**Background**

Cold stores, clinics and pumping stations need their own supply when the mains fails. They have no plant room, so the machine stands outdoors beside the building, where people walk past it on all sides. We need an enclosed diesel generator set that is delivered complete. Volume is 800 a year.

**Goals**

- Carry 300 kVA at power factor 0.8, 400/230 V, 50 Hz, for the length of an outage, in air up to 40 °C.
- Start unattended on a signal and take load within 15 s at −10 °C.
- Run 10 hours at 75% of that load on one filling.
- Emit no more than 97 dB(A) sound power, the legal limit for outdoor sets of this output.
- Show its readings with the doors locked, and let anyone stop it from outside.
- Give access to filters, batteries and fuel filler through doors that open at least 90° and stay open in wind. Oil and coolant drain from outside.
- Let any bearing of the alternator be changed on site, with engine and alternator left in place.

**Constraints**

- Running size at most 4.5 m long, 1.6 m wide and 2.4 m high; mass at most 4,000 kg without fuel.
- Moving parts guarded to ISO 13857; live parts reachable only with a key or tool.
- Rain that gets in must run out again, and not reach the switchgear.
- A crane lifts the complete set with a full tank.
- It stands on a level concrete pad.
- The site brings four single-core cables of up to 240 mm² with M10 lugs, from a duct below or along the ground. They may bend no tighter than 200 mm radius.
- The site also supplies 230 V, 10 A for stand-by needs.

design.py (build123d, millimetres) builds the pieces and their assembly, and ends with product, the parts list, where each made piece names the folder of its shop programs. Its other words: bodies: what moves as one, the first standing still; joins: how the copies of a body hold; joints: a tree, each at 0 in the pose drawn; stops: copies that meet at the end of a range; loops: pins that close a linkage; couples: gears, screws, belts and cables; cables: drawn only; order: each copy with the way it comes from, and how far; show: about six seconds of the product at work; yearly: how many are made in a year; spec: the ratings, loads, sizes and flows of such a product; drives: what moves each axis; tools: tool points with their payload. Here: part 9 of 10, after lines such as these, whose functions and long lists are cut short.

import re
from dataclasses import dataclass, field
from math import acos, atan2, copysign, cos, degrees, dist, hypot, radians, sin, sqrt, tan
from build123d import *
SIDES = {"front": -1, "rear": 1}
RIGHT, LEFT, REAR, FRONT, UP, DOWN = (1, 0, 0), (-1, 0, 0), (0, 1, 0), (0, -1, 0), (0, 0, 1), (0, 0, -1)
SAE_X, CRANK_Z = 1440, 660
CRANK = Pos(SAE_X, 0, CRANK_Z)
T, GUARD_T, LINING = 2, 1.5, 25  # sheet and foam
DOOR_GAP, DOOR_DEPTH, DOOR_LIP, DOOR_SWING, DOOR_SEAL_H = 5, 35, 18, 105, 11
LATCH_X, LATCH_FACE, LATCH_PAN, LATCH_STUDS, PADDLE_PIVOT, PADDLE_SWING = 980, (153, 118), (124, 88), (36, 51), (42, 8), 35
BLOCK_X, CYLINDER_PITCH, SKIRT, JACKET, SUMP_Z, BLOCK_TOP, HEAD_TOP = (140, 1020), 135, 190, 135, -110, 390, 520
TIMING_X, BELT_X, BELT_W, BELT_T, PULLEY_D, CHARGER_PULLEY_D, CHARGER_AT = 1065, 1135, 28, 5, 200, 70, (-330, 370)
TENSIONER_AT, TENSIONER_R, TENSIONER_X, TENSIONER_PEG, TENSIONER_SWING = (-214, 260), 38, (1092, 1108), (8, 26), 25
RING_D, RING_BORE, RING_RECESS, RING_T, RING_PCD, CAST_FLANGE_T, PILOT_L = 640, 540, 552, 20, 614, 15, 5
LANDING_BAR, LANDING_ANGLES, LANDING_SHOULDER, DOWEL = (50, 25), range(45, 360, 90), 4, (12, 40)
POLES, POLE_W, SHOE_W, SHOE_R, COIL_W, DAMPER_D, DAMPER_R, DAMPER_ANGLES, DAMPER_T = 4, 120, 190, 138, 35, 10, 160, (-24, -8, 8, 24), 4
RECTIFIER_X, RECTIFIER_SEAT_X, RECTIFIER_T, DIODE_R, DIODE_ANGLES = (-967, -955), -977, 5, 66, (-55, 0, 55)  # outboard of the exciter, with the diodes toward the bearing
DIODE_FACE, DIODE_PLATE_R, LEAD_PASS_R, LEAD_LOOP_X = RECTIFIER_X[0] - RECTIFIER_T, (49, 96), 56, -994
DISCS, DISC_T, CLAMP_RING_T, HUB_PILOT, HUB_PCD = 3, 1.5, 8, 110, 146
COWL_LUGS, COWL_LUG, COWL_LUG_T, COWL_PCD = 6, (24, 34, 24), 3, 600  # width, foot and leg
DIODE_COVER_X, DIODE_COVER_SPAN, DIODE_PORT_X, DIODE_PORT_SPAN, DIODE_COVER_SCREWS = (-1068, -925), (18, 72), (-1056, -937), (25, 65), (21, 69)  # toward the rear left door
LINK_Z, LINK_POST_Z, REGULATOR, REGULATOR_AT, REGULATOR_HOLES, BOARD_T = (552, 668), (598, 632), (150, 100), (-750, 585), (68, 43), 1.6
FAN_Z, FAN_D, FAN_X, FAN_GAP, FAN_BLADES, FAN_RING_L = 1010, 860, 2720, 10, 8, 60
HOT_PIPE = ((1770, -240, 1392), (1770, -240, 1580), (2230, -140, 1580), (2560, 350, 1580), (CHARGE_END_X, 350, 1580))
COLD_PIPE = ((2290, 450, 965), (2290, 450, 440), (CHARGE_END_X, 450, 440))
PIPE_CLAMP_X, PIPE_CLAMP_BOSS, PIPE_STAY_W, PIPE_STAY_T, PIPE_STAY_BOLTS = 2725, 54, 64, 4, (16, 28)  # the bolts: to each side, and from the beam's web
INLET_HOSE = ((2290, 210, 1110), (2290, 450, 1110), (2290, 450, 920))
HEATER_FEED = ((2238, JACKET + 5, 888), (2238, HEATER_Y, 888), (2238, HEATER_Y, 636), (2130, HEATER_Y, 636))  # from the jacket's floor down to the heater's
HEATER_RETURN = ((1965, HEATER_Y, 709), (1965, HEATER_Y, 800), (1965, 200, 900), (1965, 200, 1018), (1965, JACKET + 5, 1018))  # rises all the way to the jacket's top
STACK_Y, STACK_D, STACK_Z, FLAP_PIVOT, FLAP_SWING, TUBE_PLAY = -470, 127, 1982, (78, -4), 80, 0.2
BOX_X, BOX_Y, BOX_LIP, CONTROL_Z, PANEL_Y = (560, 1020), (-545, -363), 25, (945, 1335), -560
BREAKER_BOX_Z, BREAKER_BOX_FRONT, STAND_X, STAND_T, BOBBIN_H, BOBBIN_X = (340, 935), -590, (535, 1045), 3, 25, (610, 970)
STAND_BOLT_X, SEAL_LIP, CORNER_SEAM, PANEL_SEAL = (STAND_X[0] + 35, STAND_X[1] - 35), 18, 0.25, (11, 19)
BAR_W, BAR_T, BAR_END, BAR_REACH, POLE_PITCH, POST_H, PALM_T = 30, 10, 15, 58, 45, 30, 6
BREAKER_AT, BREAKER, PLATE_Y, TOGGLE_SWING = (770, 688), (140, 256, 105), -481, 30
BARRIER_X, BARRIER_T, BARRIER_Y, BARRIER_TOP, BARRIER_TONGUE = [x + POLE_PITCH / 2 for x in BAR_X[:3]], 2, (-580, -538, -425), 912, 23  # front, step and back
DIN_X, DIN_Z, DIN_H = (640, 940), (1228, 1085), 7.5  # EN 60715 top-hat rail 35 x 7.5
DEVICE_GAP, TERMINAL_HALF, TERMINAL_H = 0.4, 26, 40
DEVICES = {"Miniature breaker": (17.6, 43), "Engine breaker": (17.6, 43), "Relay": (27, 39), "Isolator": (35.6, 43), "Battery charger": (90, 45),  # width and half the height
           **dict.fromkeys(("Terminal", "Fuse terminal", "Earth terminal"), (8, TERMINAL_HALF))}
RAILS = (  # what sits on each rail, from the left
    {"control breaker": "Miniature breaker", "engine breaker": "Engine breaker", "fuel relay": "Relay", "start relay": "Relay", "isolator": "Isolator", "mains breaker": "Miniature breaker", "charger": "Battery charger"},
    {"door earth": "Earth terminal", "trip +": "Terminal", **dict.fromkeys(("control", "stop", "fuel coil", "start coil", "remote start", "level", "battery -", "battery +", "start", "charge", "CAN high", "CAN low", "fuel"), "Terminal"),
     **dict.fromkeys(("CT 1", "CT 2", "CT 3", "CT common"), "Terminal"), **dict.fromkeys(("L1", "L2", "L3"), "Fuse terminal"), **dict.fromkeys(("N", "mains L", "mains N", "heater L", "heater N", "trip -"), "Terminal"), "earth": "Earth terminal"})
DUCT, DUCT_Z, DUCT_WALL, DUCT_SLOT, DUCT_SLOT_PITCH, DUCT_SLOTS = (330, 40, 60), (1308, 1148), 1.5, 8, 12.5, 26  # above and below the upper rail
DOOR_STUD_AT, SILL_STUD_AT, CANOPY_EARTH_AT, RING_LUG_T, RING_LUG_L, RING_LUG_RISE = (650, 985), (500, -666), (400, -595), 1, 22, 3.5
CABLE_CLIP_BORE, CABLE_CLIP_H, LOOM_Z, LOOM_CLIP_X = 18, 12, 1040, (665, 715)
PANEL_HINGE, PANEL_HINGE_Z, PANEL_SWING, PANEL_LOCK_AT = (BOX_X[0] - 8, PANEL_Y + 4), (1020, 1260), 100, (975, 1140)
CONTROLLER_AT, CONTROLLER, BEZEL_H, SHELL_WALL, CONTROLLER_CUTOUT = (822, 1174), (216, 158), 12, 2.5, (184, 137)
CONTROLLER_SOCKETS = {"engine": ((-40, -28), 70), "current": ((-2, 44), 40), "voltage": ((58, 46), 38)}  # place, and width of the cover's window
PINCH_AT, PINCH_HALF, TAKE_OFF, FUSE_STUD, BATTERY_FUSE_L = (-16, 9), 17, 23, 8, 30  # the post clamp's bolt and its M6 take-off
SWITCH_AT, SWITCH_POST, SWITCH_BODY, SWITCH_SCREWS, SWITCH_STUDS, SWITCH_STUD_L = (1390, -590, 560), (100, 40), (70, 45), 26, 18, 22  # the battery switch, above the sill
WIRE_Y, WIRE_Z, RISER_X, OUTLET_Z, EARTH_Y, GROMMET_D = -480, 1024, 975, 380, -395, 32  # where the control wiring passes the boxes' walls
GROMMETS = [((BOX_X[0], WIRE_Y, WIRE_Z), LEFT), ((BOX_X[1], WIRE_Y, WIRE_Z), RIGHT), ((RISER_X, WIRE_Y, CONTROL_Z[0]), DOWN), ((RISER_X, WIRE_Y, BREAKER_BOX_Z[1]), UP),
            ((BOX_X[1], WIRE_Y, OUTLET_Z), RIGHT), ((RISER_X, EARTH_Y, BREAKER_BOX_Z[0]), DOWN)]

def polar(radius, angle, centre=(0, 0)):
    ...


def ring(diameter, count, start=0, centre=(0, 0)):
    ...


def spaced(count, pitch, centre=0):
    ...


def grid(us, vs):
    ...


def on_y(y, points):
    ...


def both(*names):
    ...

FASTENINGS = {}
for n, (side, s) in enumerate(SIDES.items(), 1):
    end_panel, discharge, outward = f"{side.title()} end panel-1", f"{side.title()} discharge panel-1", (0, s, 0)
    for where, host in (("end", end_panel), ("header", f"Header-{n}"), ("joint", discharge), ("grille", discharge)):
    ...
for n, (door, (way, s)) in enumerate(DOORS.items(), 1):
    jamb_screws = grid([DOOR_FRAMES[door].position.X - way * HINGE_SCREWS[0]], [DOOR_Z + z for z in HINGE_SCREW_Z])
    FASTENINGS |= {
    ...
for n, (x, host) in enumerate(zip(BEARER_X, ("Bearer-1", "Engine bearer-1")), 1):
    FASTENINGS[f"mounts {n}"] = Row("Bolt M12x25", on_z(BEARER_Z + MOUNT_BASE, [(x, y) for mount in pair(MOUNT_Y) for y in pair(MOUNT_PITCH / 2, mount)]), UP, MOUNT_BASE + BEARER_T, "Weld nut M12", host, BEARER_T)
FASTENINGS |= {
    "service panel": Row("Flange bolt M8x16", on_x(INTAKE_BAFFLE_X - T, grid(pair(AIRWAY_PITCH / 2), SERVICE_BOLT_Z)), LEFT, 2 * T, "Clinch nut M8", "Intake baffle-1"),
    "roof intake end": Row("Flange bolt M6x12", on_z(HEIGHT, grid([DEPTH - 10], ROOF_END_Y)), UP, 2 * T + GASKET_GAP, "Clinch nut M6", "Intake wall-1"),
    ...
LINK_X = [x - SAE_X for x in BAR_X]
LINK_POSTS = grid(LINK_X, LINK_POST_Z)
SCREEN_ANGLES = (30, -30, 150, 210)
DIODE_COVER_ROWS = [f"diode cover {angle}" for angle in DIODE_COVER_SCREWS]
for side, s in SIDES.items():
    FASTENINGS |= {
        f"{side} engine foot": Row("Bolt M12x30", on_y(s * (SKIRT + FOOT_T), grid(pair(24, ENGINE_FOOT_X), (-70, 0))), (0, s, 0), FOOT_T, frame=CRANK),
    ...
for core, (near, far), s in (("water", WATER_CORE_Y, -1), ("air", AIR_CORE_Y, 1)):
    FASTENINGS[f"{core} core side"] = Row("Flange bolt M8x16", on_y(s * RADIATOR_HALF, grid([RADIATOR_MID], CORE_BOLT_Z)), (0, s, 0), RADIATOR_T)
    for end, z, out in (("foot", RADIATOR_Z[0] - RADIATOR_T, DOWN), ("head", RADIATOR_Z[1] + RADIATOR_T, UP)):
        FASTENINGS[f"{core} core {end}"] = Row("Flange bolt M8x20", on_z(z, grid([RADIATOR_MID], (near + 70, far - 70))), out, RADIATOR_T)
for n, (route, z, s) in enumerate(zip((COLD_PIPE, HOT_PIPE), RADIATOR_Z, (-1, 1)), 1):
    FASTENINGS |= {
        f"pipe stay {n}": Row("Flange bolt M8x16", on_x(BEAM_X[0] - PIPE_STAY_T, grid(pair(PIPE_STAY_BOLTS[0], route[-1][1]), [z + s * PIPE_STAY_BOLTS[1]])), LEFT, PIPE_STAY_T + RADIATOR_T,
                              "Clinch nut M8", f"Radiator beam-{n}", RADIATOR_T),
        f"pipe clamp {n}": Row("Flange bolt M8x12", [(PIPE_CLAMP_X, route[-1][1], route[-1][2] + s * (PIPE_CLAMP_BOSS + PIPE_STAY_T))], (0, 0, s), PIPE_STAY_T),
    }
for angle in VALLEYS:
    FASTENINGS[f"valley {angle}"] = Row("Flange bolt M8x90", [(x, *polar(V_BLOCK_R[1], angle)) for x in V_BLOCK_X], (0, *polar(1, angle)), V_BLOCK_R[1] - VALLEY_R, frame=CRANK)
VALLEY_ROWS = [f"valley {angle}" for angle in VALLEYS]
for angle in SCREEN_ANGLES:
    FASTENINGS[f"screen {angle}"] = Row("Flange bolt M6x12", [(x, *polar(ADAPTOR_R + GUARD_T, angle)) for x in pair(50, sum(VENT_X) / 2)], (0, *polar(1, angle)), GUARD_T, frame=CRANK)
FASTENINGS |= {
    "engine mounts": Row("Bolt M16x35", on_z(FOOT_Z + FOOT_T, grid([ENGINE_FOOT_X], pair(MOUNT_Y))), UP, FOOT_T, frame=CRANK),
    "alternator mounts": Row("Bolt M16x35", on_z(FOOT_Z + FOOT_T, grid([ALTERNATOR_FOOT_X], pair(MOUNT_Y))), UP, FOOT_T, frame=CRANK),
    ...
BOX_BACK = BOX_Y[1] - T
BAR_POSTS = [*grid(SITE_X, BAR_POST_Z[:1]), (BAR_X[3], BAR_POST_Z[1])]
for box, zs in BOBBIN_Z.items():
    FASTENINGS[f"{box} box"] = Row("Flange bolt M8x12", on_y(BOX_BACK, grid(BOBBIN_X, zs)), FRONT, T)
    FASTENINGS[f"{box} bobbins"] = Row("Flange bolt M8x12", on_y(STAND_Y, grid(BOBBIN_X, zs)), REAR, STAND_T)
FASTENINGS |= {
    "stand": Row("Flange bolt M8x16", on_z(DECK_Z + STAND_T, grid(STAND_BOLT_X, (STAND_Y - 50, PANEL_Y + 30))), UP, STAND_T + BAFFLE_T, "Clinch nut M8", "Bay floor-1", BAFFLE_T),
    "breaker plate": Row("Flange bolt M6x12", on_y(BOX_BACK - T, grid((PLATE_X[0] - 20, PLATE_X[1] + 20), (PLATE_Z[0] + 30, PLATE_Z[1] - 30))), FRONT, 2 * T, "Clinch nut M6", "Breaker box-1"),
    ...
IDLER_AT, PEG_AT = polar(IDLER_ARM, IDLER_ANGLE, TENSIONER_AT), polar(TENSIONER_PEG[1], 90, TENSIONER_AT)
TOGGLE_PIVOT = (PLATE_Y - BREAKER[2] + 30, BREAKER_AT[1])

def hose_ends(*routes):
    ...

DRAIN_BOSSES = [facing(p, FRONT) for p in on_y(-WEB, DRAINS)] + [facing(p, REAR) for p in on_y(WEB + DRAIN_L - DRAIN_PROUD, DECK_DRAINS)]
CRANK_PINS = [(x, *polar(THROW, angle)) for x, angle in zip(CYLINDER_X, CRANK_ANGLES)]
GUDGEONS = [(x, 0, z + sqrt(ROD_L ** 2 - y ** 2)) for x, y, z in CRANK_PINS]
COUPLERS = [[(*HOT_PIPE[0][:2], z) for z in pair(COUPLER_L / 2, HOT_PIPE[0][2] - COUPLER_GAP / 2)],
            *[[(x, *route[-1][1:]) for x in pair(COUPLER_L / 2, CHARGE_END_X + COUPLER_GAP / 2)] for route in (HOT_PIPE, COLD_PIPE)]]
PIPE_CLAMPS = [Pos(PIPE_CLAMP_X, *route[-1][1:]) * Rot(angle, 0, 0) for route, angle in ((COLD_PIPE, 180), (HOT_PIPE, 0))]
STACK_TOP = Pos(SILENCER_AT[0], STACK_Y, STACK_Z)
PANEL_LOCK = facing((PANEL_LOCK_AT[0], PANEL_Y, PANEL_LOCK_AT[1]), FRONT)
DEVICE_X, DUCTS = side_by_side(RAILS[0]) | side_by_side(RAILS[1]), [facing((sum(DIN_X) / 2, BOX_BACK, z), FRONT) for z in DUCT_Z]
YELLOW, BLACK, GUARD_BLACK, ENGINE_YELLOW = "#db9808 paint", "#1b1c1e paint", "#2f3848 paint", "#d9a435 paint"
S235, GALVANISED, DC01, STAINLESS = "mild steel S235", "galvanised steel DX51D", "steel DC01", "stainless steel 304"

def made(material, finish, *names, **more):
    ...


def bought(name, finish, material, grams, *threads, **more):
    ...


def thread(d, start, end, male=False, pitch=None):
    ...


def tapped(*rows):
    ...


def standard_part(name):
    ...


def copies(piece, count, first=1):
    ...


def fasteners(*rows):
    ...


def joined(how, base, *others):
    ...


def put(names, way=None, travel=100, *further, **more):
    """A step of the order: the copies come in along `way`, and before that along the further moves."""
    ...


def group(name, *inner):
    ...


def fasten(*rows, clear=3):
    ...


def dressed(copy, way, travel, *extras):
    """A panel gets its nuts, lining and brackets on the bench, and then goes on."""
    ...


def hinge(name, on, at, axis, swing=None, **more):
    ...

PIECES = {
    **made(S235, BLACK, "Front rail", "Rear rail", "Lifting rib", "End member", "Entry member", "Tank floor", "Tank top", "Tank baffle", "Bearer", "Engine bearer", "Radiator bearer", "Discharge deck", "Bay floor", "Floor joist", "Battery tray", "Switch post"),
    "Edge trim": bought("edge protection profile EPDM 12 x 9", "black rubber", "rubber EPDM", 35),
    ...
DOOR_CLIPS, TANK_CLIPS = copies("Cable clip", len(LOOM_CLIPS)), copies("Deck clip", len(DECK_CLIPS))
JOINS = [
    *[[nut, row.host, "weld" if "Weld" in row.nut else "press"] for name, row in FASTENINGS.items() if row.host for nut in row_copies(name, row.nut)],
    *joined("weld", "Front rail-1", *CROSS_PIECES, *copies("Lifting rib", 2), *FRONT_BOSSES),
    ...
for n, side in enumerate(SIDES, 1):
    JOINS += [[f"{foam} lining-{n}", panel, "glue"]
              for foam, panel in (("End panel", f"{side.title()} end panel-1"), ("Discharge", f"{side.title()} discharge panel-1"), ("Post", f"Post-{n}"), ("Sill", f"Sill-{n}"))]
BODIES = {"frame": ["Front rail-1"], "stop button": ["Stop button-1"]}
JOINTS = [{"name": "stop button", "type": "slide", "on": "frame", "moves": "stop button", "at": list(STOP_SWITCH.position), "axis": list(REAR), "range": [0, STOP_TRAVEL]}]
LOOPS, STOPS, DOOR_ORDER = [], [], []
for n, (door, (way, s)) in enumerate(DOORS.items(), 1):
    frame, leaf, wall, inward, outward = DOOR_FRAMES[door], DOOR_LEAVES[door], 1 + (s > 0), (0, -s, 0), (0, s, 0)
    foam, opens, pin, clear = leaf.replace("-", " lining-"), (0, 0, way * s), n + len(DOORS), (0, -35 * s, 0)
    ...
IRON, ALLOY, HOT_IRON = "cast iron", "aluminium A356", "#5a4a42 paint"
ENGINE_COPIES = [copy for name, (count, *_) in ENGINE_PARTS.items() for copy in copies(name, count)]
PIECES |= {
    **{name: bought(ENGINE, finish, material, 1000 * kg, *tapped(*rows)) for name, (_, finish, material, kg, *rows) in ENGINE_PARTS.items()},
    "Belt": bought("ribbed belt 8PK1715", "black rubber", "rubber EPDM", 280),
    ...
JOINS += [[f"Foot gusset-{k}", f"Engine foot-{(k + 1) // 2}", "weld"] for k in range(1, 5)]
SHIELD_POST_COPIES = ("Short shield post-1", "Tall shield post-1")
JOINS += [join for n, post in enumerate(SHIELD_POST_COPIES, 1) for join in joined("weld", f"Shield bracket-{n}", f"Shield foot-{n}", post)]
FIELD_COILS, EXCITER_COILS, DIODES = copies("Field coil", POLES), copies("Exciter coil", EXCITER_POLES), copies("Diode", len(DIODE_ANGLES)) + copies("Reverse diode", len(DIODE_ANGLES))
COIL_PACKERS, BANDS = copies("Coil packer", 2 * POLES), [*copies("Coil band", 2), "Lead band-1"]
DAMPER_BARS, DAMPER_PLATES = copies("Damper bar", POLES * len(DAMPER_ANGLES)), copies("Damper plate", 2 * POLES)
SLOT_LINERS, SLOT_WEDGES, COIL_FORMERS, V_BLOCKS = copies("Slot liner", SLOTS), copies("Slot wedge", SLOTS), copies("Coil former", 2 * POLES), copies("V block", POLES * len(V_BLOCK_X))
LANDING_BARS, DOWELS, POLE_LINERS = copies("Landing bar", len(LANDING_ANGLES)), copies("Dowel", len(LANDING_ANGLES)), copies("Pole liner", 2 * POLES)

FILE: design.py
FRAME_FITTINGS = [*LANDING_BARS, *copies("Frame ring", 2), *copies("Foot web", 4), "Lifting lug-1", "Saddle-1"]
BEARING_UNIT = "deep groove ball bearing 6314-2RS C3, 70 x 150 x 35, hardened and ground, greased for life"
PIECES |= {
    **made(S235, ENGINE_YELLOW, "Barrel", "Landing bar", "Alternator foot", "Foot web", "Lifting lug", "Rear lifting lug", "Saddle", "Bearing cap"),
    **made(S235, ENGINE_YELLOW, "Frame ring", threads=[thread(12, (0, y, z), (RING_T, y, z)) for y, z in ring(RING_PCD, 12, 15)]),
    **made("electrical steel M400-50A", "steel", "Stator core", "Exciter rotor"), **made("electrical steel M800-65A", "steel", "Exciter stator"),
    **made("electrical steel M800-65A", "steel", "Rotor core", threads=tapped(*VALLEY_ROWS)),
    **made("aramid paper", "#e8dfc4 plastic", "Slot liner", "Pole liner"), **made("G7 laminate", "#9fb08a plastic", "Slot wedge"),
    **made("pultruded GRP", "#9fb08a plastic", "V block"), **made("cast epoxy", "#9c2f24 plastic", "Coil former", "Coil packer"),
    "Varistor": bought("varistor disc 10 mm, 275 V, potted", "#2f5fa8 plastic", "cast epoxy", 3),
    **made("copper winding", "copper", "Stator winding", "Field coil", "Exciter coil", "Exciter winding"),
    **made("copper ETP", "copper", "Damper bar", "Damper plate"),
    **made("steel C45", "steel", "Shaft", "Clamp ring"), **made("steel C45", "steel", "Coupling hub", threads=tapped("hub", "rotor fan")),
    **made("spring steel", "blackened steel", "Coupling disc"), **made(ALLOY, "aluminium", "Rotor fan"),
    **made("ductile iron", ENGINE_YELLOW, "Adaptor", threads=tapped(*[f"screen {angle}" for angle in SCREEN_ANGLES])), **made(IRON, ENGINE_YELLOW, "End bracket", threads=tapped("bearing cap", "cowl")),
    **made("GPO-3 laminate", "#9c2f24 plastic", "Rectifier disc"),
    **made("aluminium 6061-T6", "aluminium", "Diode plate", threads=[thread(6, (DIODE_FACE, *polar(DIODE_R, a)), (RECTIFIER_X[0], *polar(DIODE_R, a))) for a in DIODE_ANGLES]),
    **made(DC01, ENGINE_YELLOW, "Air guide", "Outlet screen", "Inlet cowl", "Cowl end", "Cowl lug", "Diode cover", "Terminal box"), **made(DC01, BLACK, "Terminal lid"),
    **made("FR4", "green plastic", "Regulator board"),
    "Key": bought("parallel key DIN 6885 A 25x14x90", "steel", "steel C45", 235),
    "Rectifier key": bought("parallel key DIN 6885 A 8x7x20", "steel", "steel C45", 8),
    **{name: bought(f"stud diode 70 A 1200 V, M6, {pole} on the stud", "chrome", "copper", 18, thread(6, (0, 0, 0), (0, 0, -11), True)) for name, pole in (("Diode", "cathode"), ("Reverse diode", "anode"))},
    "Coil band": bought("resin-glass banding tape 20 x 0.3, class H", "#c9b87a plastic", "glass fibre", 330), "Lead band": bought("resin-glass banding tape 10 x 0.3, class H", "#c9b87a plastic", "glass fibre", 80),
    "Bearing inner ring": bought(BEARING_UNIT, "steel", "bearing steel 100Cr6", 680), "Bearing outer ring": bought(BEARING_UNIT, "steel", "bearing steel 100Cr6", 1200),
    "Bearing balls": bought(BEARING_UNIT, "chrome", "bearing steel 100Cr6", 600), "Bearing seal": bought(BEARING_UNIT, "black rubber", "rubber NBR", 35), "Bearing O-ring": {"bought": "ORING 149x3.5"},
    "Wave spring": bought("bearing preload wave spring 150 x 134, free height 10, 700 N at 6", "blackened steel", "spring steel", 70),
    "Dowel": {"bought": "ISO2338 12x40"}, "Gland": {"bought": "GLAND M12"}, "Gland nut": {"bought": "ISO4035 M12x1.5"},
    "Heater tape": bought("anti-condensation heating tape 230 V 100 W with thermostat and thermal cut-out", "#b0303a plastic", "silicone", 150),
    "Heater block": bought("terminal block, 3 poles, 4 mm2, 400 V", "#d5d7d8 plastic", "PA6", 35),
    **made("rubber EPDM", "black rubber", "Lead seal"),
    "Circlip": bought("circlip DIN 471 70x2.5", "blackened steel", "spring steel", 22, flexible=True),
    "Rectifier circlip": bought("snap ring for shafts SW 80 x 2.5", "blackened steel", "spring steel", 17, flexible=True),
    "Standoff": {"bought": "STANDOFF M4x10"},
}
JOINS += [
    *joined("weld", "Barrel-1", *FRAME_FITTINGS), *[[web, f"Alternator foot-{k // 2 + 1}", "weld"] for k, web in enumerate(copies("Foot web", 4))],
    *joined("press", "Stator core-1", *LANDING_BARS, *DOWELS), *[[dowel, bar, "press"] for dowel, bar in zip(DOWELS, LANDING_BARS)], *joined("weld", "Inlet cowl-1", "Cowl end-1", *copies("Cowl lug", COWL_LUGS)),
    *joined("press", "Shaft-1", "Rotor core-1", "Exciter rotor-1", "Rectifier disc-1", "Coupling hub-1", "Bearing inner ring-1"),
    *joined("glue", "Stator core-1", *SLOT_LINERS), *joined("glue", "Stator winding-1", *SLOT_LINERS, *SLOT_WEDGES, "Heater tape-1"),
    *joined("glue", "Rotor core-1", *POLE_LINERS, *COIL_FORMERS), *[[FIELD_COILS[k // 2], liner, "glue"] for k, liner in enumerate(POLE_LINERS)],
    *[join for k, packer in enumerate(COIL_PACKERS) for join in joined("glue", packer, FIELD_COILS[k % POLES], BANDS[k // POLES])], ["Lead band-1", "Shaft-1", "glue"],
    ["Varistor-1", "Rectifier disc-1", "glue"], ["Exciter winding-1", "Exciter rotor-1", "glue"],
    *[[bar, DAMPER_PLATES[k // len(DAMPER_ANGLES) + end], "solder"] for k, bar in enumerate(DAMPER_BARS) for end in (0, POLES)],
    *joined("press", "Bearing O-ring-1", "End bracket-1", "Bearing outer ring-1"),  # it lies squeezed in its groove, and keeps the outer ring from creeping round
    ["Exciter stator-1", "End bracket-1", "press"], *joined("glue", "Exciter stator-1", *EXCITER_COILS),
    *joined("press", "Terminal box-1", *copies("Standoff", 4)), *joined("glue", "Terminal box-1", "Cable seal-1", "Lead seal-1"),
]
ROTOR_ORDER = group(
    "rotor", put("Shaft-1"), put("Rotor core-1", LEFT, 750), put(DAMPER_BARS, LEFT, 450), put(DAMPER_PLATES[:POLES], LEFT), put(DAMPER_PLATES[POLES:], RIGHT),
    put(POLE_LINERS, LEFT, 450), put(COIL_FORMERS[:POLES], LEFT), put(COIL_FORMERS[POLES:], RIGHT), put(FIELD_COILS, in_place="wound"),
    put(COIL_PACKERS[:POLES], LEFT), put(COIL_PACKERS[POLES:], RIGHT), put(BANDS, in_place="wound"),
    *[put(V_BLOCKS[2 * k:2 * k + 2], FASTENINGS[row].way) for k, row in enumerate(VALLEY_ROWS)], *fasten(*VALLEY_ROWS),
    group("exciter rotor", put("Exciter rotor-1"), put("Exciter winding-1", in_place="wound")), put("@exciter rotor", LEFT, 300), put("Rectifier key-1", UP, 12, (-200, 0, 0)),
    group("rectifier", put("Rectifier disc-1"), put(copies("Diode plate", 2), LEFT), *fasten("rectifier"), put([*DIODES, "Varistor-1"], LEFT)), put("@rectifier", LEFT, 200), put("Rectifier circlip-1", LEFT, 200),
    put(["Bearing inner ring-1", "Bearing balls-1", "Bearing outer ring-1", *copies("Bearing seal", 2)], LEFT), put("Circlip-1", LEFT), put("Key-1", UP),
    group("hub", put("Coupling hub-1"), put("Rotor fan-1", LEFT), *fasten("rotor fan")), put("@hub", RIGHT, 250),
    *[put(disc, RIGHT) for disc in copies("Coupling disc", DISCS)], put("Clamp ring-1", RIGHT), *fasten("hub"))
ALTERNATOR_ORDER = group(
    "alternator", put("Barrel-1"), put(LANDING_BARS, RIGHT, 700), put("Frame ring-1", LEFT), put("Frame ring-2", RIGHT), put(copies("Foot web", 4), DOWN), put(copies("Alternator foot", 2), DOWN),
    put("Lifting lug-1", UP), *dressed("Saddle-1", UP, 100),
    group("stator", put("Stator core-1"), put(SLOT_LINERS, RIGHT, 450), put(SLOT_WEDGES, RIGHT, 450), put("Stator winding-1", in_place="wound"), put("Heater tape-1", in_place="tied")),
    put("@stator", RIGHT, 700), *[put(dowel, (0, *polar(1, angle))) for dowel, angle in zip(DOWELS, LANDING_ANGLES)], put("Air guide-1", RIGHT), ROTOR_ORDER, put("@rotor", RIGHT, 900),
    group("exciter field", put("Exciter stator-1"), put(EXCITER_COILS, in_place="wound"), put("End bracket-1", LEFT), put("Bearing O-ring-1", LEFT)),
    put("@exciter field", LEFT, 250), *fasten("end bracket"), put("Rear lifting lug-1", UP, 150), *fasten("rear lug"), put("Wave spring-1", LEFT), put("Bearing cap-1", LEFT),
    *dressed("Inlet cowl-1", LEFT, 250, put("Cowl end-1", LEFT), put(copies("Cowl lug", COWL_LUGS), RIGHT)), *fasten("cowl", "bearing cap"),
    put("Diode cover-1", (0, *polar(1, sum(DIODE_COVER_SPAN) / 2))), *fasten(*DIODE_COVER_ROWS), put("Adaptor-1", RIGHT, 300), *fasten("adaptor"),
    *dressed("Terminal box-1", UP, 100, put(copies("Standoff", 4), REAR), put("Cable seal-1", DOWN), put(["Lead seal-1", "Heater block-1", "Cable cleat-1"], UP, 280), *fasten("heater block", "link cleat"),
             put("Gland-1", LEFT), put("Gland nut-1", RIGHT, 20, (0, 0, 60), (40, 0, 0), (0, 0, 200))), *fasten("terminal box"),
    put("Regulator board-1", FRONT, 40, (20, 0, 0), (0, 0, 200)), *fasten("regulator", clear=32),
    group("links", put(copies("Terminal link", 4)), put(copies("Insulator", len(LINK_POSTS)), FRONT), *fasten("links"), put(copies("Cable lug", 4), UP), put(copies("Cable lug", 4, 5), REAR), *fasten("link leads", "link cables"),
          put(copies("Link shroud", len(LINK_X)), FRONT, 150)),
    put("@links", REAR, 30, (0, 0, 300)), *fasten("link posts"), *dressed("Terminal lid-1", UP, 100, put("Lid gasket-1", DOWN)), *fasten("terminal lid"), put("Earth lug-3", LEFT), *fasten("frame earth"))
POWER_UNIT_ORDER = group(
    "power unit", put(ENGINE_COPIES), put(["Tensioner case-1", "Tensioner arm-1", "Idler pulley-1"], RIGHT), *fasten("tensioner"),
    put("Belt-1", in_place="wound"), put("Fan-1", RIGHT), *fasten("fan"), put("Coolant heater-1", REAR), *fasten("heater"),
    *[step for n, s in enumerate(SIDES.values(), 1) for step in dressed(f"Engine foot-{n}", (0, s, 0), 30, put(copies("Foot gusset", 2, 2 * n - 1), (0, s, 0), 200))], *fasten(*both("engine foot")),
    ALTERNATOR_ORDER, put("@alternator", LEFT, 150), *fasten("housing", clear=19), *fasten("flywheel", clear=54),
    put("Outlet screen-1", REAR, 350), put("Outlet screen-2", FRONT, 350), *fasten(*[f"screen {angle}" for angle in SCREEN_ANGLES]),
    *dressed("Cleaner shelf-1", UP, 100), *fasten("shelf"), put(copies("Harness clip", 4), UP), *fasten(*both("harness clips")),
    put("Air cleaner-1", UP), *fasten("air cleaner"),
    *[step for n, post in enumerate(SHIELD_POST_COPIES, 1) for step in dressed(post, FRONT, 400, put(f"Shield bracket-{n}", REAR), put(f"Shield foot-{n}", REAR))], *fasten("shield brackets"))

FAN_AXIS, CHARGER_AXIS = (SAE_X + BELT_X, 0, FAN_Z), (CRANK * Pos(BELT_X - 45, *CHARGER_AT)).position
BODIES |= {
    "crank": ["Crankshaft-1", "Flywheel-1", "Damper pulley-1", "Shaft-1", "Key-1", "Rotor core-1", *DAMPER_BARS, *DAMPER_PLATES, *POLE_LINERS, *FIELD_COILS, *COIL_FORMERS, *COIL_PACKERS, *BANDS, *V_BLOCKS,
              "Exciter rotor-1", "Exciter winding-1", "Rectifier key-1", "Rectifier disc-1", *copies("Diode plate", 2), *DIODES, "Varistor-1",
              "Coupling hub-1", *copies("Coupling disc", DISCS), "Clamp ring-1", "Rotor fan-1", "Bearing inner ring-1", "Circlip-1", "Rectifier circlip-1", *fasteners("flywheel", "hub", "rotor fan", "rectifier", *VALLEY_ROWS)],
    "fan": ["Fan pulley-1", "Fan-1", *fasteners("fan")],
    "charging alternator": ["Charging pulley-1"],
    "tensioner": ["Tensioner arm-1"],
    "idler": ["Idler pulley-1"],
}
JOINTS += [hinge("crank", "frame", (SAE_X + BLOCK_X[0], 0, CRANK_Z), LEFT), hinge("fan", "frame", FAN_AXIS, LEFT), hinge("charging alternator", "frame", CHARGER_AXIS, LEFT)]
JOINTS += [hinge("tensioner", "frame", (CRANK * Pos(sum(TENSIONER_X) / 2, *TENSIONER_AT)).position, LEFT, TENSIONER_SWING), hinge("idler", "tensioner", (CRANK * Pos(BELT_X, *IDLER_AT)).position, LEFT)]
for n, (pin, gudgeon) in enumerate(zip(CRANK_PINS, GUDGEONS), 1):
    small_end = list((CRANK * Pos(*gudgeon)).position)
    BODIES |= {f"rod {n}": [f"Connecting rod-{n}"], f"piston {n}": [f"Piston-{n}"]}
    JOINTS += [hinge(f"rod {n}", "crank", (CRANK * Pos(*pin)).position, LEFT), {"name": f"piston {n}", "type": "slide", "on": "frame", "moves": f"piston {n}", "at": small_end, "axis": list(UP)}]
    LOOPS.append({"between": [f"rod {n}", f"piston {n}"], "at": small_end, "axis": list(LEFT)})

# ---------------------------------------------------------------- Cooling and exhaust
RAIN_CAP = "exhaust rain cap 127 with counterweight and clamp"
PIPE_CLAMP_UNIT = "two-screw pipe clamp 76 with silicone liner and M8 boss"
PIECES |= {
    **made(S235, BLACK, "Radiator side", "Radiator beam", "Radiator tie", "Hot charge pipe", "Cold charge pipe", "Bead ring", "Pipe stay"),
    **made(DC01, GUARD_BLACK, "Shroud", "Fan ring", "Front guard side", "Front guard hood", "Rear guard side", "Rear guard hood", "Belt guard"),
    "Radiator": bought("radiator 700 x 1020 x 130, 125 kW, with 1 bar cap and coolant", "#3a3b3d paint", ALLOY, 74000, *tapped("water core foot", "water core head", "water core side")),
    "Charge cooler": bought("charge air cooler 350 x 1020 x 130, 45 kW", "aluminium", ALLOY, 26000, *tapped("air core foot", "air core head", "air core side")),
    "Radiator seal": bought("self-adhesive silicone sponge seal 30 x 15, for 200 C", "black rubber", "silicone sponge", 480),
    "Top hose": bought("formed coolant hose 50 x 62, upper", "black rubber", "rubber EPDM", 950),
    "Bottom hose": bought("formed coolant hose 50 x 62, 90 degrees", "black rubber", "rubber EPDM", 850),
    "Heater feed hose": bought("formed heater hose 19 x 27, two bends", "black rubber", "rubber EPDM", 150),
    "Heater return hose": bought("formed heater hose 19 x 27, offset and elbow", "black rubber", "rubber EPDM", 125),
    "Intake hose": bought("air intake elbow hose 100 x 112", "black rubber", "rubber EPDM", 1100),
    "Inlet hose": bought("silicone elbow hose 76 x 88", "#b0303a plastic", "silicone", 700),
    "Coupler": bought("silicone hump hose 76 x 88 x 110, aramid reinforced, 4 bar, 250 C", "#b0303a plastic", "silicone", 220),
    "Charge clip": bought("spring-loaded T-bolt hose clamp 86-94 x 19", "stainless steel", STAINLESS, 110),
    "Pipe clamp": bought(PIPE_CLAMP_UNIT, "zinc steel", "steel", 85, thread(8, (0, 0, PIPE_CLAMP_BOSS), (0, 0, PIPE_CLAMP_BOSS - 11))), "Pipe clamp cap": bought(PIPE_CLAMP_UNIT, "zinc steel", "steel", 75),
    "Heater clip": bought("worm-drive hose clip DIN 3017 20-32 x 12", "stainless steel", STAINLESS, 25),
    **{f"{name} clip": bought(f"worm-drive hose clip DIN 3017 {size} x 12", "stainless steel", STAINLESS, 35, flexible=True)
       for name, size in (("Water", "50-70"), ("Intake", "100-120"), ("Wrap", "110-130"), ("Lagging", "140-160"))},
    "Overflow clip": bought("P-clip 14 x 16, M6", "zinc steel", "steel", 10), "Harness clip": bought("P-clip 10 x 16, M6, rubber lined", "zinc steel", "steel", 9),
    "Bellows": bought("exhaust bellows 114.3 x 180, flange and weld end", "stainless steel", STAINLESS, 2700),
    "Long bellows": bought("exhaust bellows 114.3 x 480, two plies, weld ends, 40 axial, 20 lateral", "stainless steel", STAINLESS, 2400),
    "Exhaust elbow": bought("weld elbow EN 10253 90 degrees 114.3 x 2", "stainless steel", STAINLESS, 1330),
    "Exhaust wrap": bought("glass fibre exhaust tape 50 x 1.5, 650 C", "#c9d2d8 paint", "glass fibre cloth", 450),
    "Lagging": bought("glass fibre lagging wrap 114 x 18, 650 C", "#c9d2d8 paint", "glass fibre cloth", 950),
    "Band clamp": bought("exhaust band clamp 114.3 x 80", "stainless steel", STAINLESS, 480),
    "Silencer packing": bought("basalt wool packing, 120 kg/m3, 750 C", "#8a7f66 paint", "basalt wool", 5400),
    "Core sleeve": bought("needled stainless steel wool sleeve 127 x 5", "stainless steel", "stainless steel wool", 650),
    **made("mica sheet", "#b8a888 plastic", "Turbine gasket", "Collar gasket"),
    "Rain cap collar": bought(RAIN_CAP, "#3a3b3d paint", "steel", 260), "Rain cap flap": bought(RAIN_CAP, "#3a3b3d paint", "steel", 340),
    **made(STAINLESS, "stainless steel", "Riser", "Tail pipe", "Pipe hanger", "Pipe collar", "Inlet spigot", "Silencer shell", "Silencer end", "Silencer partition", "Silencer baffle",
           "Silencer core", "Return core", "Silencer cradle", "Stack"),
    **made(STAINLESS, "stainless steel", "Condensate boss", threads=PIECES["Drain boss"]["threads"]),
}
CHARGE_PIPES = ("Cold charge pipe-1", "Hot charge pipe-1")
HOSES = {  # clips, and what each end is pushed on
    "Top hose-1": (copies("Water clip", 2), "Thermostat housing-1", "Radiator-1"), "Bottom hose-1": (copies("Water clip", 2, 3), "Water pump-1", "Radiator-1"),
    "Coupler-1": (copies("Charge clip", 2), "Compressor-1", "Hot charge pipe-1"), "Coupler-2": (copies("Charge clip", 2, 3), "Hot charge pipe-1", "Charge cooler-1"),
    "Coupler-3": (copies("Charge clip", 2, 5), "Cold charge pipe-1", "Charge cooler-1"), "Inlet hose-1": (copies("Charge clip", 2, 7), "Inlet manifold-1", "Cold charge pipe-1"),
    "Intake hose-1": (copies("Intake clip", 2), "Air cleaner-1", "Compressor-1"),
    "Heater feed hose-1": (copies("Heater clip", 2), "Engine block-1", "Coolant heater-1"), "Heater return hose-1": (copies("Heater clip", 2, 3), "Coolant heater-1", "Engine block-1"),
}
JOINS += [
    *[[clip, hose_copy, "clamp"] for hose_copy, (clips, *_) in HOSES.items() for clip in clips], *[[hose_copy, end, "press"] for hose_copy, (_, *ends) in HOSES.items() for end in ends],
    *[join for n, copy in enumerate(CHARGE_PIPES, 1) for join in joined("clamp", copy, f"Pipe clamp-{n}", f"Pipe clamp cap-{n}") + joined("weld", copy, *copies("Bead ring", 2, 2 * n - 1))],
    ["Fan ring-1", "Shroud-1", "weld"], *[[f"{side.title()} guard hood-1", f"{side.title()} guard side-1", "weld"] for side in SIDES], ["Radiator seal-1", "Bulkhead-1", "glue"],
    *joined("weld", "Riser-1", "Bellows-1", "Exhaust elbow-1"), *joined("weld", "Long bellows-1", "Exhaust elbow-1", "Tail pipe-1"), *joined("clamp", "Band clamp-1", "Tail pipe-1", "Inlet spigot-1"),
    *joined("weld", "Silencer core-1", *copies("Silencer baffle", 2)), *joined("weld", "Return core-1", "Silencer partition-1", *copies("Silencer baffle", 2)),
    *joined("weld", "Silencer shell-1", "Inlet spigot-1", "Stack-1", "Silencer partition-1", "Silencer baffle-2", *copies("Silencer end", 2), *copies("Silencer cradle", 2)),
    *[[f"Condensate boss-{n}", f"Silencer end-{n}", "weld"] for n in (1, 2)], ["Rain cap collar-1", "Stack-1", "clamp"],
    ["Wrap clip-1", "Exhaust wrap-1", "clamp"], ["Lagging-1", "Tail pipe-1", "press"], *joined("clamp", "Lagging-1", *copies("Lagging clip", 2)),
]
BODIES["rain cap"] = ["Rain cap flap-1"]
JOINTS.append(hinge("rain cap", "frame", (STACK_TOP * Pos(FLAP_PIVOT[0], 0, FLAP_PIVOT[1])).position, REAR, FLAP_SWING, holds_by="load"))


def charge_pipe_steps(n, route, way):
    boss = Plane(PIPE_CLAMPS[n - 1]).z_dir
    beads = [put(copy, -Plane(end).z_dir, 30) for copy, end in zip(copies("Bead ring", 2, 2 * n - 1), hose_ends(route))]
    return dressed(CHARGE_PIPES[n - 1], way, 300, *beads, put(f"Pipe clamp-{n}", boss), put(f"Pipe clamp cap-{n}", -boss))


def hung_on_stubs(kind, routes, ways, slide):
    """Closed clamps are hung over the stubs' ends before their hoses go on."""
    return [put(f"{kind}-{n}", Plane(end).z_dir, slide, Vector(way) * 150) for n, (end, way) in enumerate(zip(hose_ends(*routes), ways), 1)]


def hose_steps():
    return [*hung_on_stubs("Charge clip", [*COUPLERS, INLET_HOSE], [FRONT] * 2 + [UP] * 2 + [REAR] * 4, 45), *hung_on_stubs("Heater clip", (HEATER_FEED, HEATER_RETURN), [(0, 0.6, 1), *[REAR] * 3], 17),
            put(HOSES, in_place="threaded"), put([*copies("Water clip", 4), *copies("Intake clip", 2)], in_place="opened")]

RADIATOR_ORDER = group(
    "radiator", put(["Radiator-1", "Charge cooler-1"]), *dressed("Radiator beam-1", DOWN, 100), *dressed("Radiator beam-2", UP, 150), *fasten(*[f"{core} core {end}" for core in ("water", "air") for end in ("foot", "head")]),
    *dressed("Radiator side-1", FRONT, 100), *dressed("Radiator side-2", REAR, 100), *fasten(*both("beam 1", "beam 2"), "water core side", "air core side"),
    *dressed("Shroud-1", LEFT, 100, put("Fan ring-1", RIGHT, 200)), *fasten(*both("shroud")), put(copies("Overflow clip", 2), FRONT), *fasten("overflow"))
PLANT_ORDER = [
    RADIATOR_ORDER, put("@radiator", UP), *fasten("radiator feet"), POWER_UNIT_ORDER, put("@power unit", LEFT, 120, (0, 0, 1500)), *fasten("engine mounts", "alternator mounts"),
    *charge_pipe_steps(1, COLD_PIPE, REAR), *charge_pipe_steps(2, HOT_PIPE, UP), *hose_steps(),
    put("Pipe stay-1", LEFT, 30, (0, 110, 0), (0, 0, 60), (0, 300, 0)), put("Pipe stay-2", UP), *fasten("pipe stay 1", "pipe stay 2", "pipe clamp 1", "pipe clamp 2"),
    *dressed("Front guard side-1", FRONT, 600, put("Front guard hood-1", REAR)), *dressed("Rear guard side-1", REAR, 600, put("Rear guard hood-1", FRONT)), *fasten(*both("fan guard")),
    put("Belt guard-1", FRONT, 300), *fasten("belt guard"),
]
EXHAUST_ORDER = [
    group("silencer", put(["Silencer core-1", "Return core-1"]), put("Silencer baffle-1", FRONT, 250), put("Silencer partition-1", FRONT), put(copies("Core sleeve", 2), REAR, 600), put("Silencer packing-1", REAR, 600),
          put("Silencer baffle-2", REAR), put("Silencer shell-1", FRONT, 1000), put("Inlet spigot-1", LEFT), put("Stack-1", UP),
          *dressed("Silencer end-1", FRONT, 100, put("Condensate boss-1", FRONT)), *dressed("Silencer end-2", REAR, 100, put("Condensate boss-2", REAR)), put(copies("Silencer cradle", 2), DOWN, 200),
          *[put(plug, way) for plug, way in zip(copies("Drain plug", 2, len(DRAIN_BOSSES) + 1), (FRONT, REAR))], put("Band clamp-1", LEFT)),
    put("@silencer", UP, 600), *fasten("cradle bulkhead", "cradle splitter"),
    group("exhaust pipe", put("Exhaust elbow-1"), put("Long bellows-1", RIGHT), put("Tail pipe-1", RIGHT), put("Riser-1", DOWN), put("Bellows-1", DOWN), put("Exhaust wrap-1", in_place="wound"),
          put("Lagging-1", in_place="wound"), put(["Wrap clip-1", *copies("Lagging clip", 2)], in_place="opened"), put("Pipe hanger-1", DOWN, 180)),
    put("Turbine gasket-1", UP), put("@exhaust pipe", LEFT, 130, (0, -40, 0), (0, 0, 700)), *fasten("bellows"), put("Heat shield-1", FRONT), *fasten("short shield post", "tall shield post"),
]

# ---------------------------------------------------------------- Switchgear and batteries
BREAKER_UNIT, PIN_HINGE, CAM_LOCK = "moulded-case circuit breaker, 3 poles, 630 A, 415 V, 36 kA, with 24 V DC shunt release", "lift-off pin hinge 60 x 10, to screw and to weld", "quarter-turn wing lock M22 with cam"
DUCT_UNIT = "slotted wiring duct 40 x 60 x 330 with cover, self-adhesive"
BATTERY_SWITCH = "battery isolator switch 24 V 300 A, 2000 A cranking, lockable, with detents and shrouded studs"
RAIL_DEVICES = [[f"{kind}-{kinds[:k].count(kind) + 1}" for k, kind in enumerate(kinds)] for kinds in (list(rail.values()) for rail in RAILS)]
PIECES |= {
    **made(S235, BLACK, "Panel stand", "Battery strap"), **made(DC01, ENGINE_YELLOW, "Breaker box", "Cable well", "Breaker cover", "Control box", "Control door"),
    **made("foam", "black rubber", "Cover gasket", "Lid gasket"),
    "Control door seal": bought("self-adhesive EPDM sponge hollow seal 11 x 19, 30 N/m, with moulded corners", "black rubber", "foam", 70),
    "Cable cleat": bought("split cable clamp block, 4 x 24 at 45, flame retardant", "black plastic", "PA6-GF30", 190),
    "Conical washer": bought("conical spring washer DIN 6796 10", "zinc steel", "spring steel", 6),
    **made(GALVANISED, "zinc steel", "Breaker plate"), **made("aluminium 5052-H32", "aluminium", "Gland plate"),
    **made("copper ETP", "tin", "Terminal link", "Line bar", "Load bar", "Spreader bar", "Neutral bar", "Earth bar"), **made("PC V0", "#3b3d40 plastic", "Phase barrier", "Link shroud"),
    **made("PC-ABS V0", "#3b3d40 plastic", "Controller bezel", "Controller cover"), **made("silicone", "#d5d7d8 plastic", "Keypad"), **made("FR4", "green plastic", "Controller board"),
    "Display": bought("graphic LCD 132 x 64, 3.3 V 0.2 W", "#7d8580 plastic", "glass", 35),
    "Bobbin": bought("rubber bobbin mount 30 x 25, M8 inside", "black rubber", "steel", 40, thread(8, (0, 0, 0), (0, 0, 11.5)), thread(8, (0, 0, BOBBIN_H), (0, 0, BOBBIN_H - 11.5))),
    "Insulator": bought("standoff insulator 32 x 30, M8, 1000 V", "#9c2f24 plastic", "BMC", 55, thread(8, (0, 0, 0), (0, 0, 11.5)), thread(8, (0, 0, POST_H), (0, 0, POST_H - 11.5))),
    "Breaker": bought(BREAKER_UNIT, "#2c2d30 plastic", "BMC", 6150, *tapped("breaker", "breaker terminals")), "Breaker toggle": bought(BREAKER_UNIT, "black plastic", "PA6-GF30", 40),
    "Current transformer": bought("current transformer 600/5 A, 5 VA, for bar 30 x 10", "black plastic", "PC", 240, thread(4, (0, 0, 0), (0, -8, 0))),
    "Cable lug": bought("compression lug DIN 46235 185 mm2 M10", "zinc steel", "copper", 150), "Earth lug": bought("compression lug DIN 46235 95 mm2 M8", "zinc steel", "copper", 70),
    **made("rubber EPDM", "black rubber", "Cable seal"), "Grommet": bought("grommet for a 32 hole in 2 mm sheet", "black rubber", "rubber EPDM", 6),
    "Pin hinge base": bought(PIN_HINGE, ENGINE_YELLOW, S235, 70), "Pin hinge top": bought(PIN_HINGE, ENGINE_YELLOW, S235, 25),
    "Cam lock": bought(CAM_LOCK, "chrome", "zinc", 35, thread(22, (0, 0, 0), (0, 0, -16), True, 1.5)), "Cam lock key": bought(CAM_LOCK, "black plastic", "zinc", 40), "Lock cam": bought(CAM_LOCK, "zinc steel", "steel", 18),
    "Cam lock nut": bought("thin nut M22x1.5", "zinc steel", "steel", 10, thread(22, (0, 0, -GUARD_T), (0, 0, -GUARD_T - 5), pitch=1.5)),
    "DIN rail": bought("top-hat rail EN 60715 35 x 7.5 x 300, slotted", "zinc steel", "steel", 95),
    "Miniature breaker": bought("miniature circuit breaker, 1 pole, C10, 230 V", "#d5d7d8 plastic", "PA6", 115),
    "Engine breaker": bought("miniature circuit breaker, 1 pole, C16, 230 V, 60 V DC", "#d5d7d8 plastic", "PA6", 115),
    "Relay": bought("relay 24 V 1 W, contact 30 A, on its rail socket", "#3c6ea8 plastic", "PC", 95),
    "Battery charger": bought("battery charger 230 V to 24 V 5 A, 150 W, for rail", "#2c2d30 plastic", "PC", 650),
    "Battery": bought("lead-acid starter battery 12 V 110 Ah, 353 x 175 x 190", "black plastic", "PP", 26000),
    "Plus clamp": bought("battery post clamp, positive, 70 mm2", "#c0281e plastic", "brass", 90, thread(6, (-TAKE_OFF, 0, PINCH_AT[1]), (FUSE_STUD + 2 - TAKE_OFF, 0, PINCH_AT[1]))),
    "Minus clamp": bought("battery post clamp, negative, 70 mm2", "brass", "brass", 90),
    "Terminal": bought("rail terminal 6 mm2, 41 A", "#8d9094 plastic", "PA6", 14),
    "Fuse terminal": bought("rail fuse terminal 500 V with fuse 2 A", "black plastic", "PA6", 22), "Earth terminal": bought("rail earth terminal 6 mm2", "#5c9a2e plastic", "PA6", 24),
    "Isolator": bought("switch-disconnector, 2 poles, 230 V 20 A, for rail", "#d5d7d8 plastic", "PA6", 150),
    "Wiring duct": bought(DUCT_UNIT, "#8d9094 plastic", "PVC", 80), "Duct cover": bought(DUCT_UNIT, "#8d9094 plastic", "PVC", 38),
    "Sensing lug": bought("ring terminal DIN 46234 10-2.5", "tin", "copper", 3), "Bonding lug": bought("ring terminal DIN 46234 8-6", "tin", "copper", 3),
    "Earth stud": bought("weld stud ISO 13918 PT M8x12", "copper", S235, 5, thread(8, (0, 0, 1), (0, 0, 13), True)), "Earth nut": standard_part("Washer nut M8"),
    "Cable clip": bought("self-adhesive cable clip 18", "black plastic", "PA6", 3), "Deck clip": bought("weld-on cable clip 18, sleeved", BLACK, S235, 18),
    "Battery fuse": bought("battery terminal fuse 32 V 30 A, M6", "black plastic", "PA6", 12, thread(6, (0, 0, 0), (0, 0, -FUSE_STUD), True)),
    "Battery switch": bought(BATTERY_SWITCH, "black plastic", "PA6-GF30", 320, *tapped("battery switch")), "Battery switch knob": bought(BATTERY_SWITCH, "#c0281e plastic", "PA6-GF30", 25),
    "Clamp cover": bought("battery clamp cover", "black rubber", "rubber EPDM", 30),
    "Strap pad": bought("self-adhesive EPDM strip 25 x 3", "black rubber", "rubber EPDM", 60), "Strap nut": {"bought": "ISO7040 M8"},
}
JOINS += [
    ["Cable well-1", "Breaker box-1", "weld"], ["Cover gasket-1", "Breaker cover-1", "glue"], ["Lid gasket-1", "Terminal lid-1", "glue"], ["Control door seal-1", "Control door-1", "glue"],
    ["Cable seal-2", "Breaker box-1", "glue"], *joined("glue", "Breaker-1", *copies("Phase barrier", len(BARRIER_X))), *joined("weld", "Control door-1", "Earth stud-1", *copies("Pin hinge top", 2)),
    *joined("glue", "Control box-1", *copies("Wiring duct", len(DUCTS))), *joined("glue", "Control door-1", *DOOR_CLIPS), *joined("weld", "Tank top-1", *TANK_CLIPS), ["Earth stud-2", "Sill-1", "weld"],
    ["Display-1", "Controller bezel-1", "glue"], *[[device, f"DIN rail-{n}", "snap"] for n, devices in enumerate(RAIL_DEVICES, 1) for device in devices],
]
BODIES |= {
    "control door": ["Control door-1", "Control door seal-1", *copies("Pin hinge top", 2), "Cam lock-1", "Cam lock nut-1", "Controller bezel-1", "Keypad-1", "Display-1", "Controller board-1", "Controller cover-1",
                     "Earth stud-1", "Bonding lug-2", "Earth nut-1", *DOOR_CLIPS, *fasteners("controller", "controller board")],
    "control lock": ["Cam lock key-1", "Lock cam-1"],
    "breaker": ["Breaker toggle-1"],
    "battery switch": ["Battery switch knob-1"],
}
JOINTS += [
    hinge("control door", "frame", (*PANEL_HINGE, sum(PANEL_HINGE_Z) / 2), DOWN, PANEL_SWING, after={"front left latch": PADDLE_SWING, "front left door": DOOR_SWING, "control lock": 90}, lifts_off=True),
    hinge("control lock", "control door", PANEL_LOCK.position, FRONT, 90),
    hinge("breaker", "frame", (BREAKER_AT[0], *TOGGLE_PIVOT), LEFT, TOGGLE_SWING),
    hinge("battery switch", "frame", SWITCH_AT, FRONT, 90),
]
SWITCHGEAR_ORDER = [
    group("switchgear", put("Panel stand-1"), put(copies("Bobbin", 8), FRONT, 300), *fasten("breaker bobbins", "control bobbins"),
          *dressed("Breaker box-1", FRONT, 300, *dressed("Cable well-1", DOWN, 100), put("Cable seal-2", REAR), *[put(f"Grommet-{n}", way) for n, (_, way) in enumerate(GROMMETS[3:], 4)],
                   put("Gland plate-1", UP, 170, (0, -250, 0)), *fasten("gland plate", clear=160), put("Cable cleat-2", FRONT, 250), *fasten("line cleat")), *fasten("breaker box"),
          put("Earth bar-1", FRONT, 250), *fasten("earth bar", "site earth"), put(["Earth lug-4", "Bonding lug-1"], FRONT, 250), *fasten("earth lead", "panel earth"),
          group("breaker chassis", put("Breaker plate-1"), put(["Breaker-1", "Breaker toggle-1"], FRONT), put([*copies("Current transformer", 3), *copies("Insulator", len(BAR_POSTS), len(LINK_POSTS) + 1)], FRONT),
                *fasten("breaker", "transformers", "bar posts"), put(["Load bar-1", *copies("Spreader bar", 2)], DOWN, 200), put([*copies("Line bar", 3), "Neutral bar-1"], FRONT, 150),
                put(copies("Conical washer", 6), FRONT), *fasten("bars", "breaker terminals"),
                put(copies("Cable lug", 4, 9), UP), put(copies("Sensing lug", 4), UP), *fasten("line lugs"), put(copies("Phase barrier", len(BARRIER_X)), UP, 150)),
          put("@breaker chassis", FRONT, 250), *fasten("breaker plate"), *dressed("Breaker cover-1", FRONT, 100, put("Cover gasket-1", REAR)), *fasten("breaker cover"),
          *dressed("Control box-1", FRONT, 300, *[put(f"Grommet-{n}", way) for n, (_, way) in enumerate(GROMMETS[:3], 1)]), *fasten("control box"),
          put(["Wiring duct-1", "Duct cover-1"], FRONT, 60, (0, 0, -SEAL_LIP), (0, -200, 0)),
          put(copies("DIN rail", 2), FRONT, 250), *fasten("rails"), put(RAIL_DEVICES[0], FRONT, 250), put(RAIL_DEVICES[1][::2], FRONT, 250), put(RAIL_DEVICES[1][1::2], FRONT, 250),
          put(["Wiring duct-2", "Duct cover-2"], FRONT, 250),
          group("controller", put("Controller bezel-1"), put(["Keypad-1", "Display-1"], REAR), put("Controller board-1", REAR), *fasten("controller board"),
                *dressed("Control door-1", REAR, 100, put(copies("Pin hinge top", 2), LEFT), put("Earth stud-1", REAR)), put("Controller cover-1", REAR), *fasten("controller"),
                put(["Bonding lug-2", "Control door seal-1", *DOOR_CLIPS], REAR), put("Earth nut-1", REAR),
                put(["Cam lock-1", "Cam lock key-1"], FRONT), put("Cam lock nut-1", REAR), put("Lock cam-1", REAR)),
          put("@controller", LEFT, 20, (0, -200, 0)), put(copies("Pin hinge base", 2), DOWN, 25), *fasten("control hinges")),
    put("@switchgear", UP), *fasten("stand"),
    *[put(battery, UP) for battery in copies("Battery", 2)], *fasten("battery strap"), *dressed("Battery strap-1", UP, 40, put("Strap pad-1", DOWN)), put(copies("Strap nut", 2), UP, 30),
    put([*copies("Plus clamp", 2), *copies("Minus clamp", 2)], UP, 100, (0, -400, 0)), put("Battery fuse-1", LEFT, 30),
    put(copies("Clamp cover", 3), UP, 30), put(["Battery switch-1", "Battery switch knob-1"], REAR, 45, (0, 0, 200)), *fasten("battery switch"),
]
JOINS += [[f"{pole} clamp-{n}", f"Battery-{n}", "clamp"] for pole in ("Plus", "Minus") for n in (1, 2)] + [["Strap pad-1", "Battery strap-1", "glue"]]
JOINS += [[cover, clamp, "press"] for cover, clamp in zip(copies("Clamp cover", 3), ("Plus clamp-1", "Minus clamp-1", "Plus clamp-2"))]

# ---------------------------------------------------------------- Cables and small hoses
# Output, from the stator, 400 V 476 A: 4 x 185 mm2 to the links, and on, fine stranded, in a free bow of ten diameters' radius between two cleats, to the line bars, the breaker, set to 480 A, and the load bars.
#   The site's cables (load, earth, mains, remote start) come through the rear rail and up through the gland plate. The neutral is linked to the earth bar on site.
# Excitation, from the stator's auxiliary winding, 80 V, through the regulator, which senses L3 and N: 2 field leads to the exciter's 8 coils, linked in series, 58 V 3 A;
#   the regulator's relay bridges its chopper until the voltage has built up from the iron's remanence;
#   on the rotor, 6 leads of 10 mm2 from the exciter's winding to the 3 forward and 3 reverse diodes, 2 thin wires from the diode plates to the varistor, and 2 leads of 10 mm2 to the 4 field coils, linked in series, 65 V 55 A.
# Battery, 24 V, 900 A when cranking: 70 mm2 through the lockable battery switch to the starter (6 kW), whose solenoid the start relay feeds; charge lead from the charging alternator, 45 A.
# Control, 24 V, by two wires from the battery and its 30 A fuse. The control breaker, 10 A, feeds the controller (engine loom) and, through the stop button (stop cable), the coils of both relays,
#   which the controller switches. The engine breaker, 16 A, feeds their contacts: the start relay's goes to the solenoid (start cable), the fuel relay's to the engine module (harness, with the CAN pair),
#   so the stop button cuts cranking and injection. The module reads speed, oil pressure and coolant heat (3 sensor leads) and drives the injectors (injector lead).
# Measuring: level sender (engine loom), 3 current transformers, 5 A (current loom), and 4 sensing wires from the line bars, 400 V, the three lines through 2 A fuses (voltage loom).
#   When a fault's current lasts, the controller fires the breaker's shunt release (engine loom, then trip cable).
# Site mains, 230 V 8 A, which ends at the terminals, through isolator and mains breaker, 10 A: battery charger, coolant heater (heater cable, with earth core), and the stator's heater tape
#   (tape cable, by the terminal box's gland to the heater block; the tape's own lead runs behind the core).
# Earth: 95 mm2 from earth bar to skid, and from skid to alternator frame; 6 mm2 from earth bar to the control box's rail, from there to its door, and from the skid to the canopy.
# The radiator fan is belt driven, the alternator's fan is on its shaft. A cable of several cores is drawn to one of its terminals
RED, DARK, GREY, BLUE, GREEN, BROWN = "#c0281e plastic", "black rubber", "#8d9094 plastic", "#2f5fa8 plastic", "#5c9a2e plastic", "#6b4226 plastic"
CABLE_BEND, FLEXING_BEND, HOSE_BEND = 3.3, 10, 10.5  # radius in diameters


def cable(d, finish, *corners, bend=CABLE_BEND, on="frame"):
    """A run from corner to corner, with round bends."""
    points = [Vector(corner) for corner in corners]
    ways = [(b - a).normalized() for a, b in zip(points, points[1:])]
    marks = [(points[0], ways[0])]
    for corner, a, b in zip(points[1:], ways, ways[1:]):
        reach = bend * d * tan(radians(a.get_angle(b)) / 2)
        marks += [(corner - a * reach, a), (corner + b * reach, b)]
    return {"d": d, "finish": finish, "through": [[on, list(p), list(way)] for p, way in [*marks, (points[-1], ways[-1])]]}


def small_hose(d, finish, *corners):
    return cable(d, finish, *corners, bend=HOSE_BEND)


def spliced(first, second):
    return {**first, "through": first["through"] + second["through"]}


def entry(device, way=1, offset=0):
    """Where a wire enters a rail device: from above (way 1) or below, and how far from its middle."""
    rail = device in RAILS[1]
    return Vector(DEVICE_X[device] + offset, TERMINAL_Y, DIN_Z[rail] + way * DEVICES[RAILS[rail][device]][1])


def into_duct(start, lane):
    """Where a wire from that clamp meets its lane in the nearer duct, by the nearest slot."""
    middle = min(DUCT_Z, key=lambda z: abs(z - start.Z))
    slot = min(spaced(DUCT_SLOTS, DUCT_SLOT_PITCH, sum(DIN_X) / 2), key=lambda x: abs(x - start.X))
    way = Vector(slot, TERMINAL_Y, middle + copysign(DUCT[1] / 2, start.Z - middle)) - start
    return start + way * (middle + lane - start.Z) / way.Z


def panel_wire(k, finish, start, end):
    """1.5 mm2 from clamp to clamp; from one duct to the other it passes round their nearer end."""
    lane = LANES[k % len(LANES)]
    first, last = into_duct(start, lane), into_duct(end, lane)
    side = sum(DIN_X) / 2 + copysign(DUCT[0] / 2 + 22 + lane, first.X + last.X - sum(DIN_X))
    between = [] if abs(first.Z - last.Z) < 1 else on_y(TERMINAL_Y, grid([side], (first.Z, last.Z)))
    if between or abs(first.X - last.X) > 2 * CABLE_BEND * 3:
        return cable(3, finish, start, first, *between, last, end)
    return cable(3, finish, start, *[into_duct(p, copysign(LANES[-1], p.Z - first.Z)) for p in (start, end)], end)


def from_terminal(name, z):
    return entry(name, -1), (DEVICE_X[name], TERMINAL_Y, z)


def down_riser(name, z):
    """From a terminal down through both boxes' grommets, at its place in the bundle."""
    level = CONTROL_Z[0] + 13.5 + 4.5 * list(RISER).index(name)
    return *from_terminal(name, level), (*RISER[name], level), (*RISER[name], z)


def out_of_riser(name, x):
    z = OUTLET_Z + RISER[name][0] - RISER_X
    return *down_riser(name, z), (x, RISER[name][1], z)


def into_lug(lug, run):
    return [(lug * Pos(RING_LUG_L + x, 0, RING_LUG_RISE)).position for x in (run, 0)]


def to_door(d, finish, name, shift, *on_door):
    """From a terminal's face to the control door. It hangs beside the hinge, where the door's swing only twists it."""
    x, face = DEVICE_X[name], BOX_BACK - DIN_H - TERMINAL_H
    in_box = [Vector(p) + shift for p in ((x - shift[0], -450, DIN_Z[1]), (625, -450, DIN_Z[1]), (625, -450, 1310), (625, -510, 1310), (625, -510, 1275))]
    return spliced(cable(d, finish, (x, face, in_box[0].Z), *in_box), cable(d, finish, *on_door, on="control door"))


def loom(d, name, socket, shift):
    (u, v), y = CONTROLLER_SOCKETS[socket][0], PANEL_Y + GUARD_T + CABLE_CLIP_H
    x, z = CONTROLLER_AT[0] + u, CONTROLLER_AT[1] + v
    clipped = [Vector(p) + shift for p in ((615, y, LOOM_Z + 35), (615, y, LOOM_Z), (x - shift[0], y, LOOM_Z))]
    return to_door(d, GREY, name, shift, *clipped, (x, -500, LOOM_Z + 60), (x, -500, z), (x, PANEL_Y + BOARD_T, z))
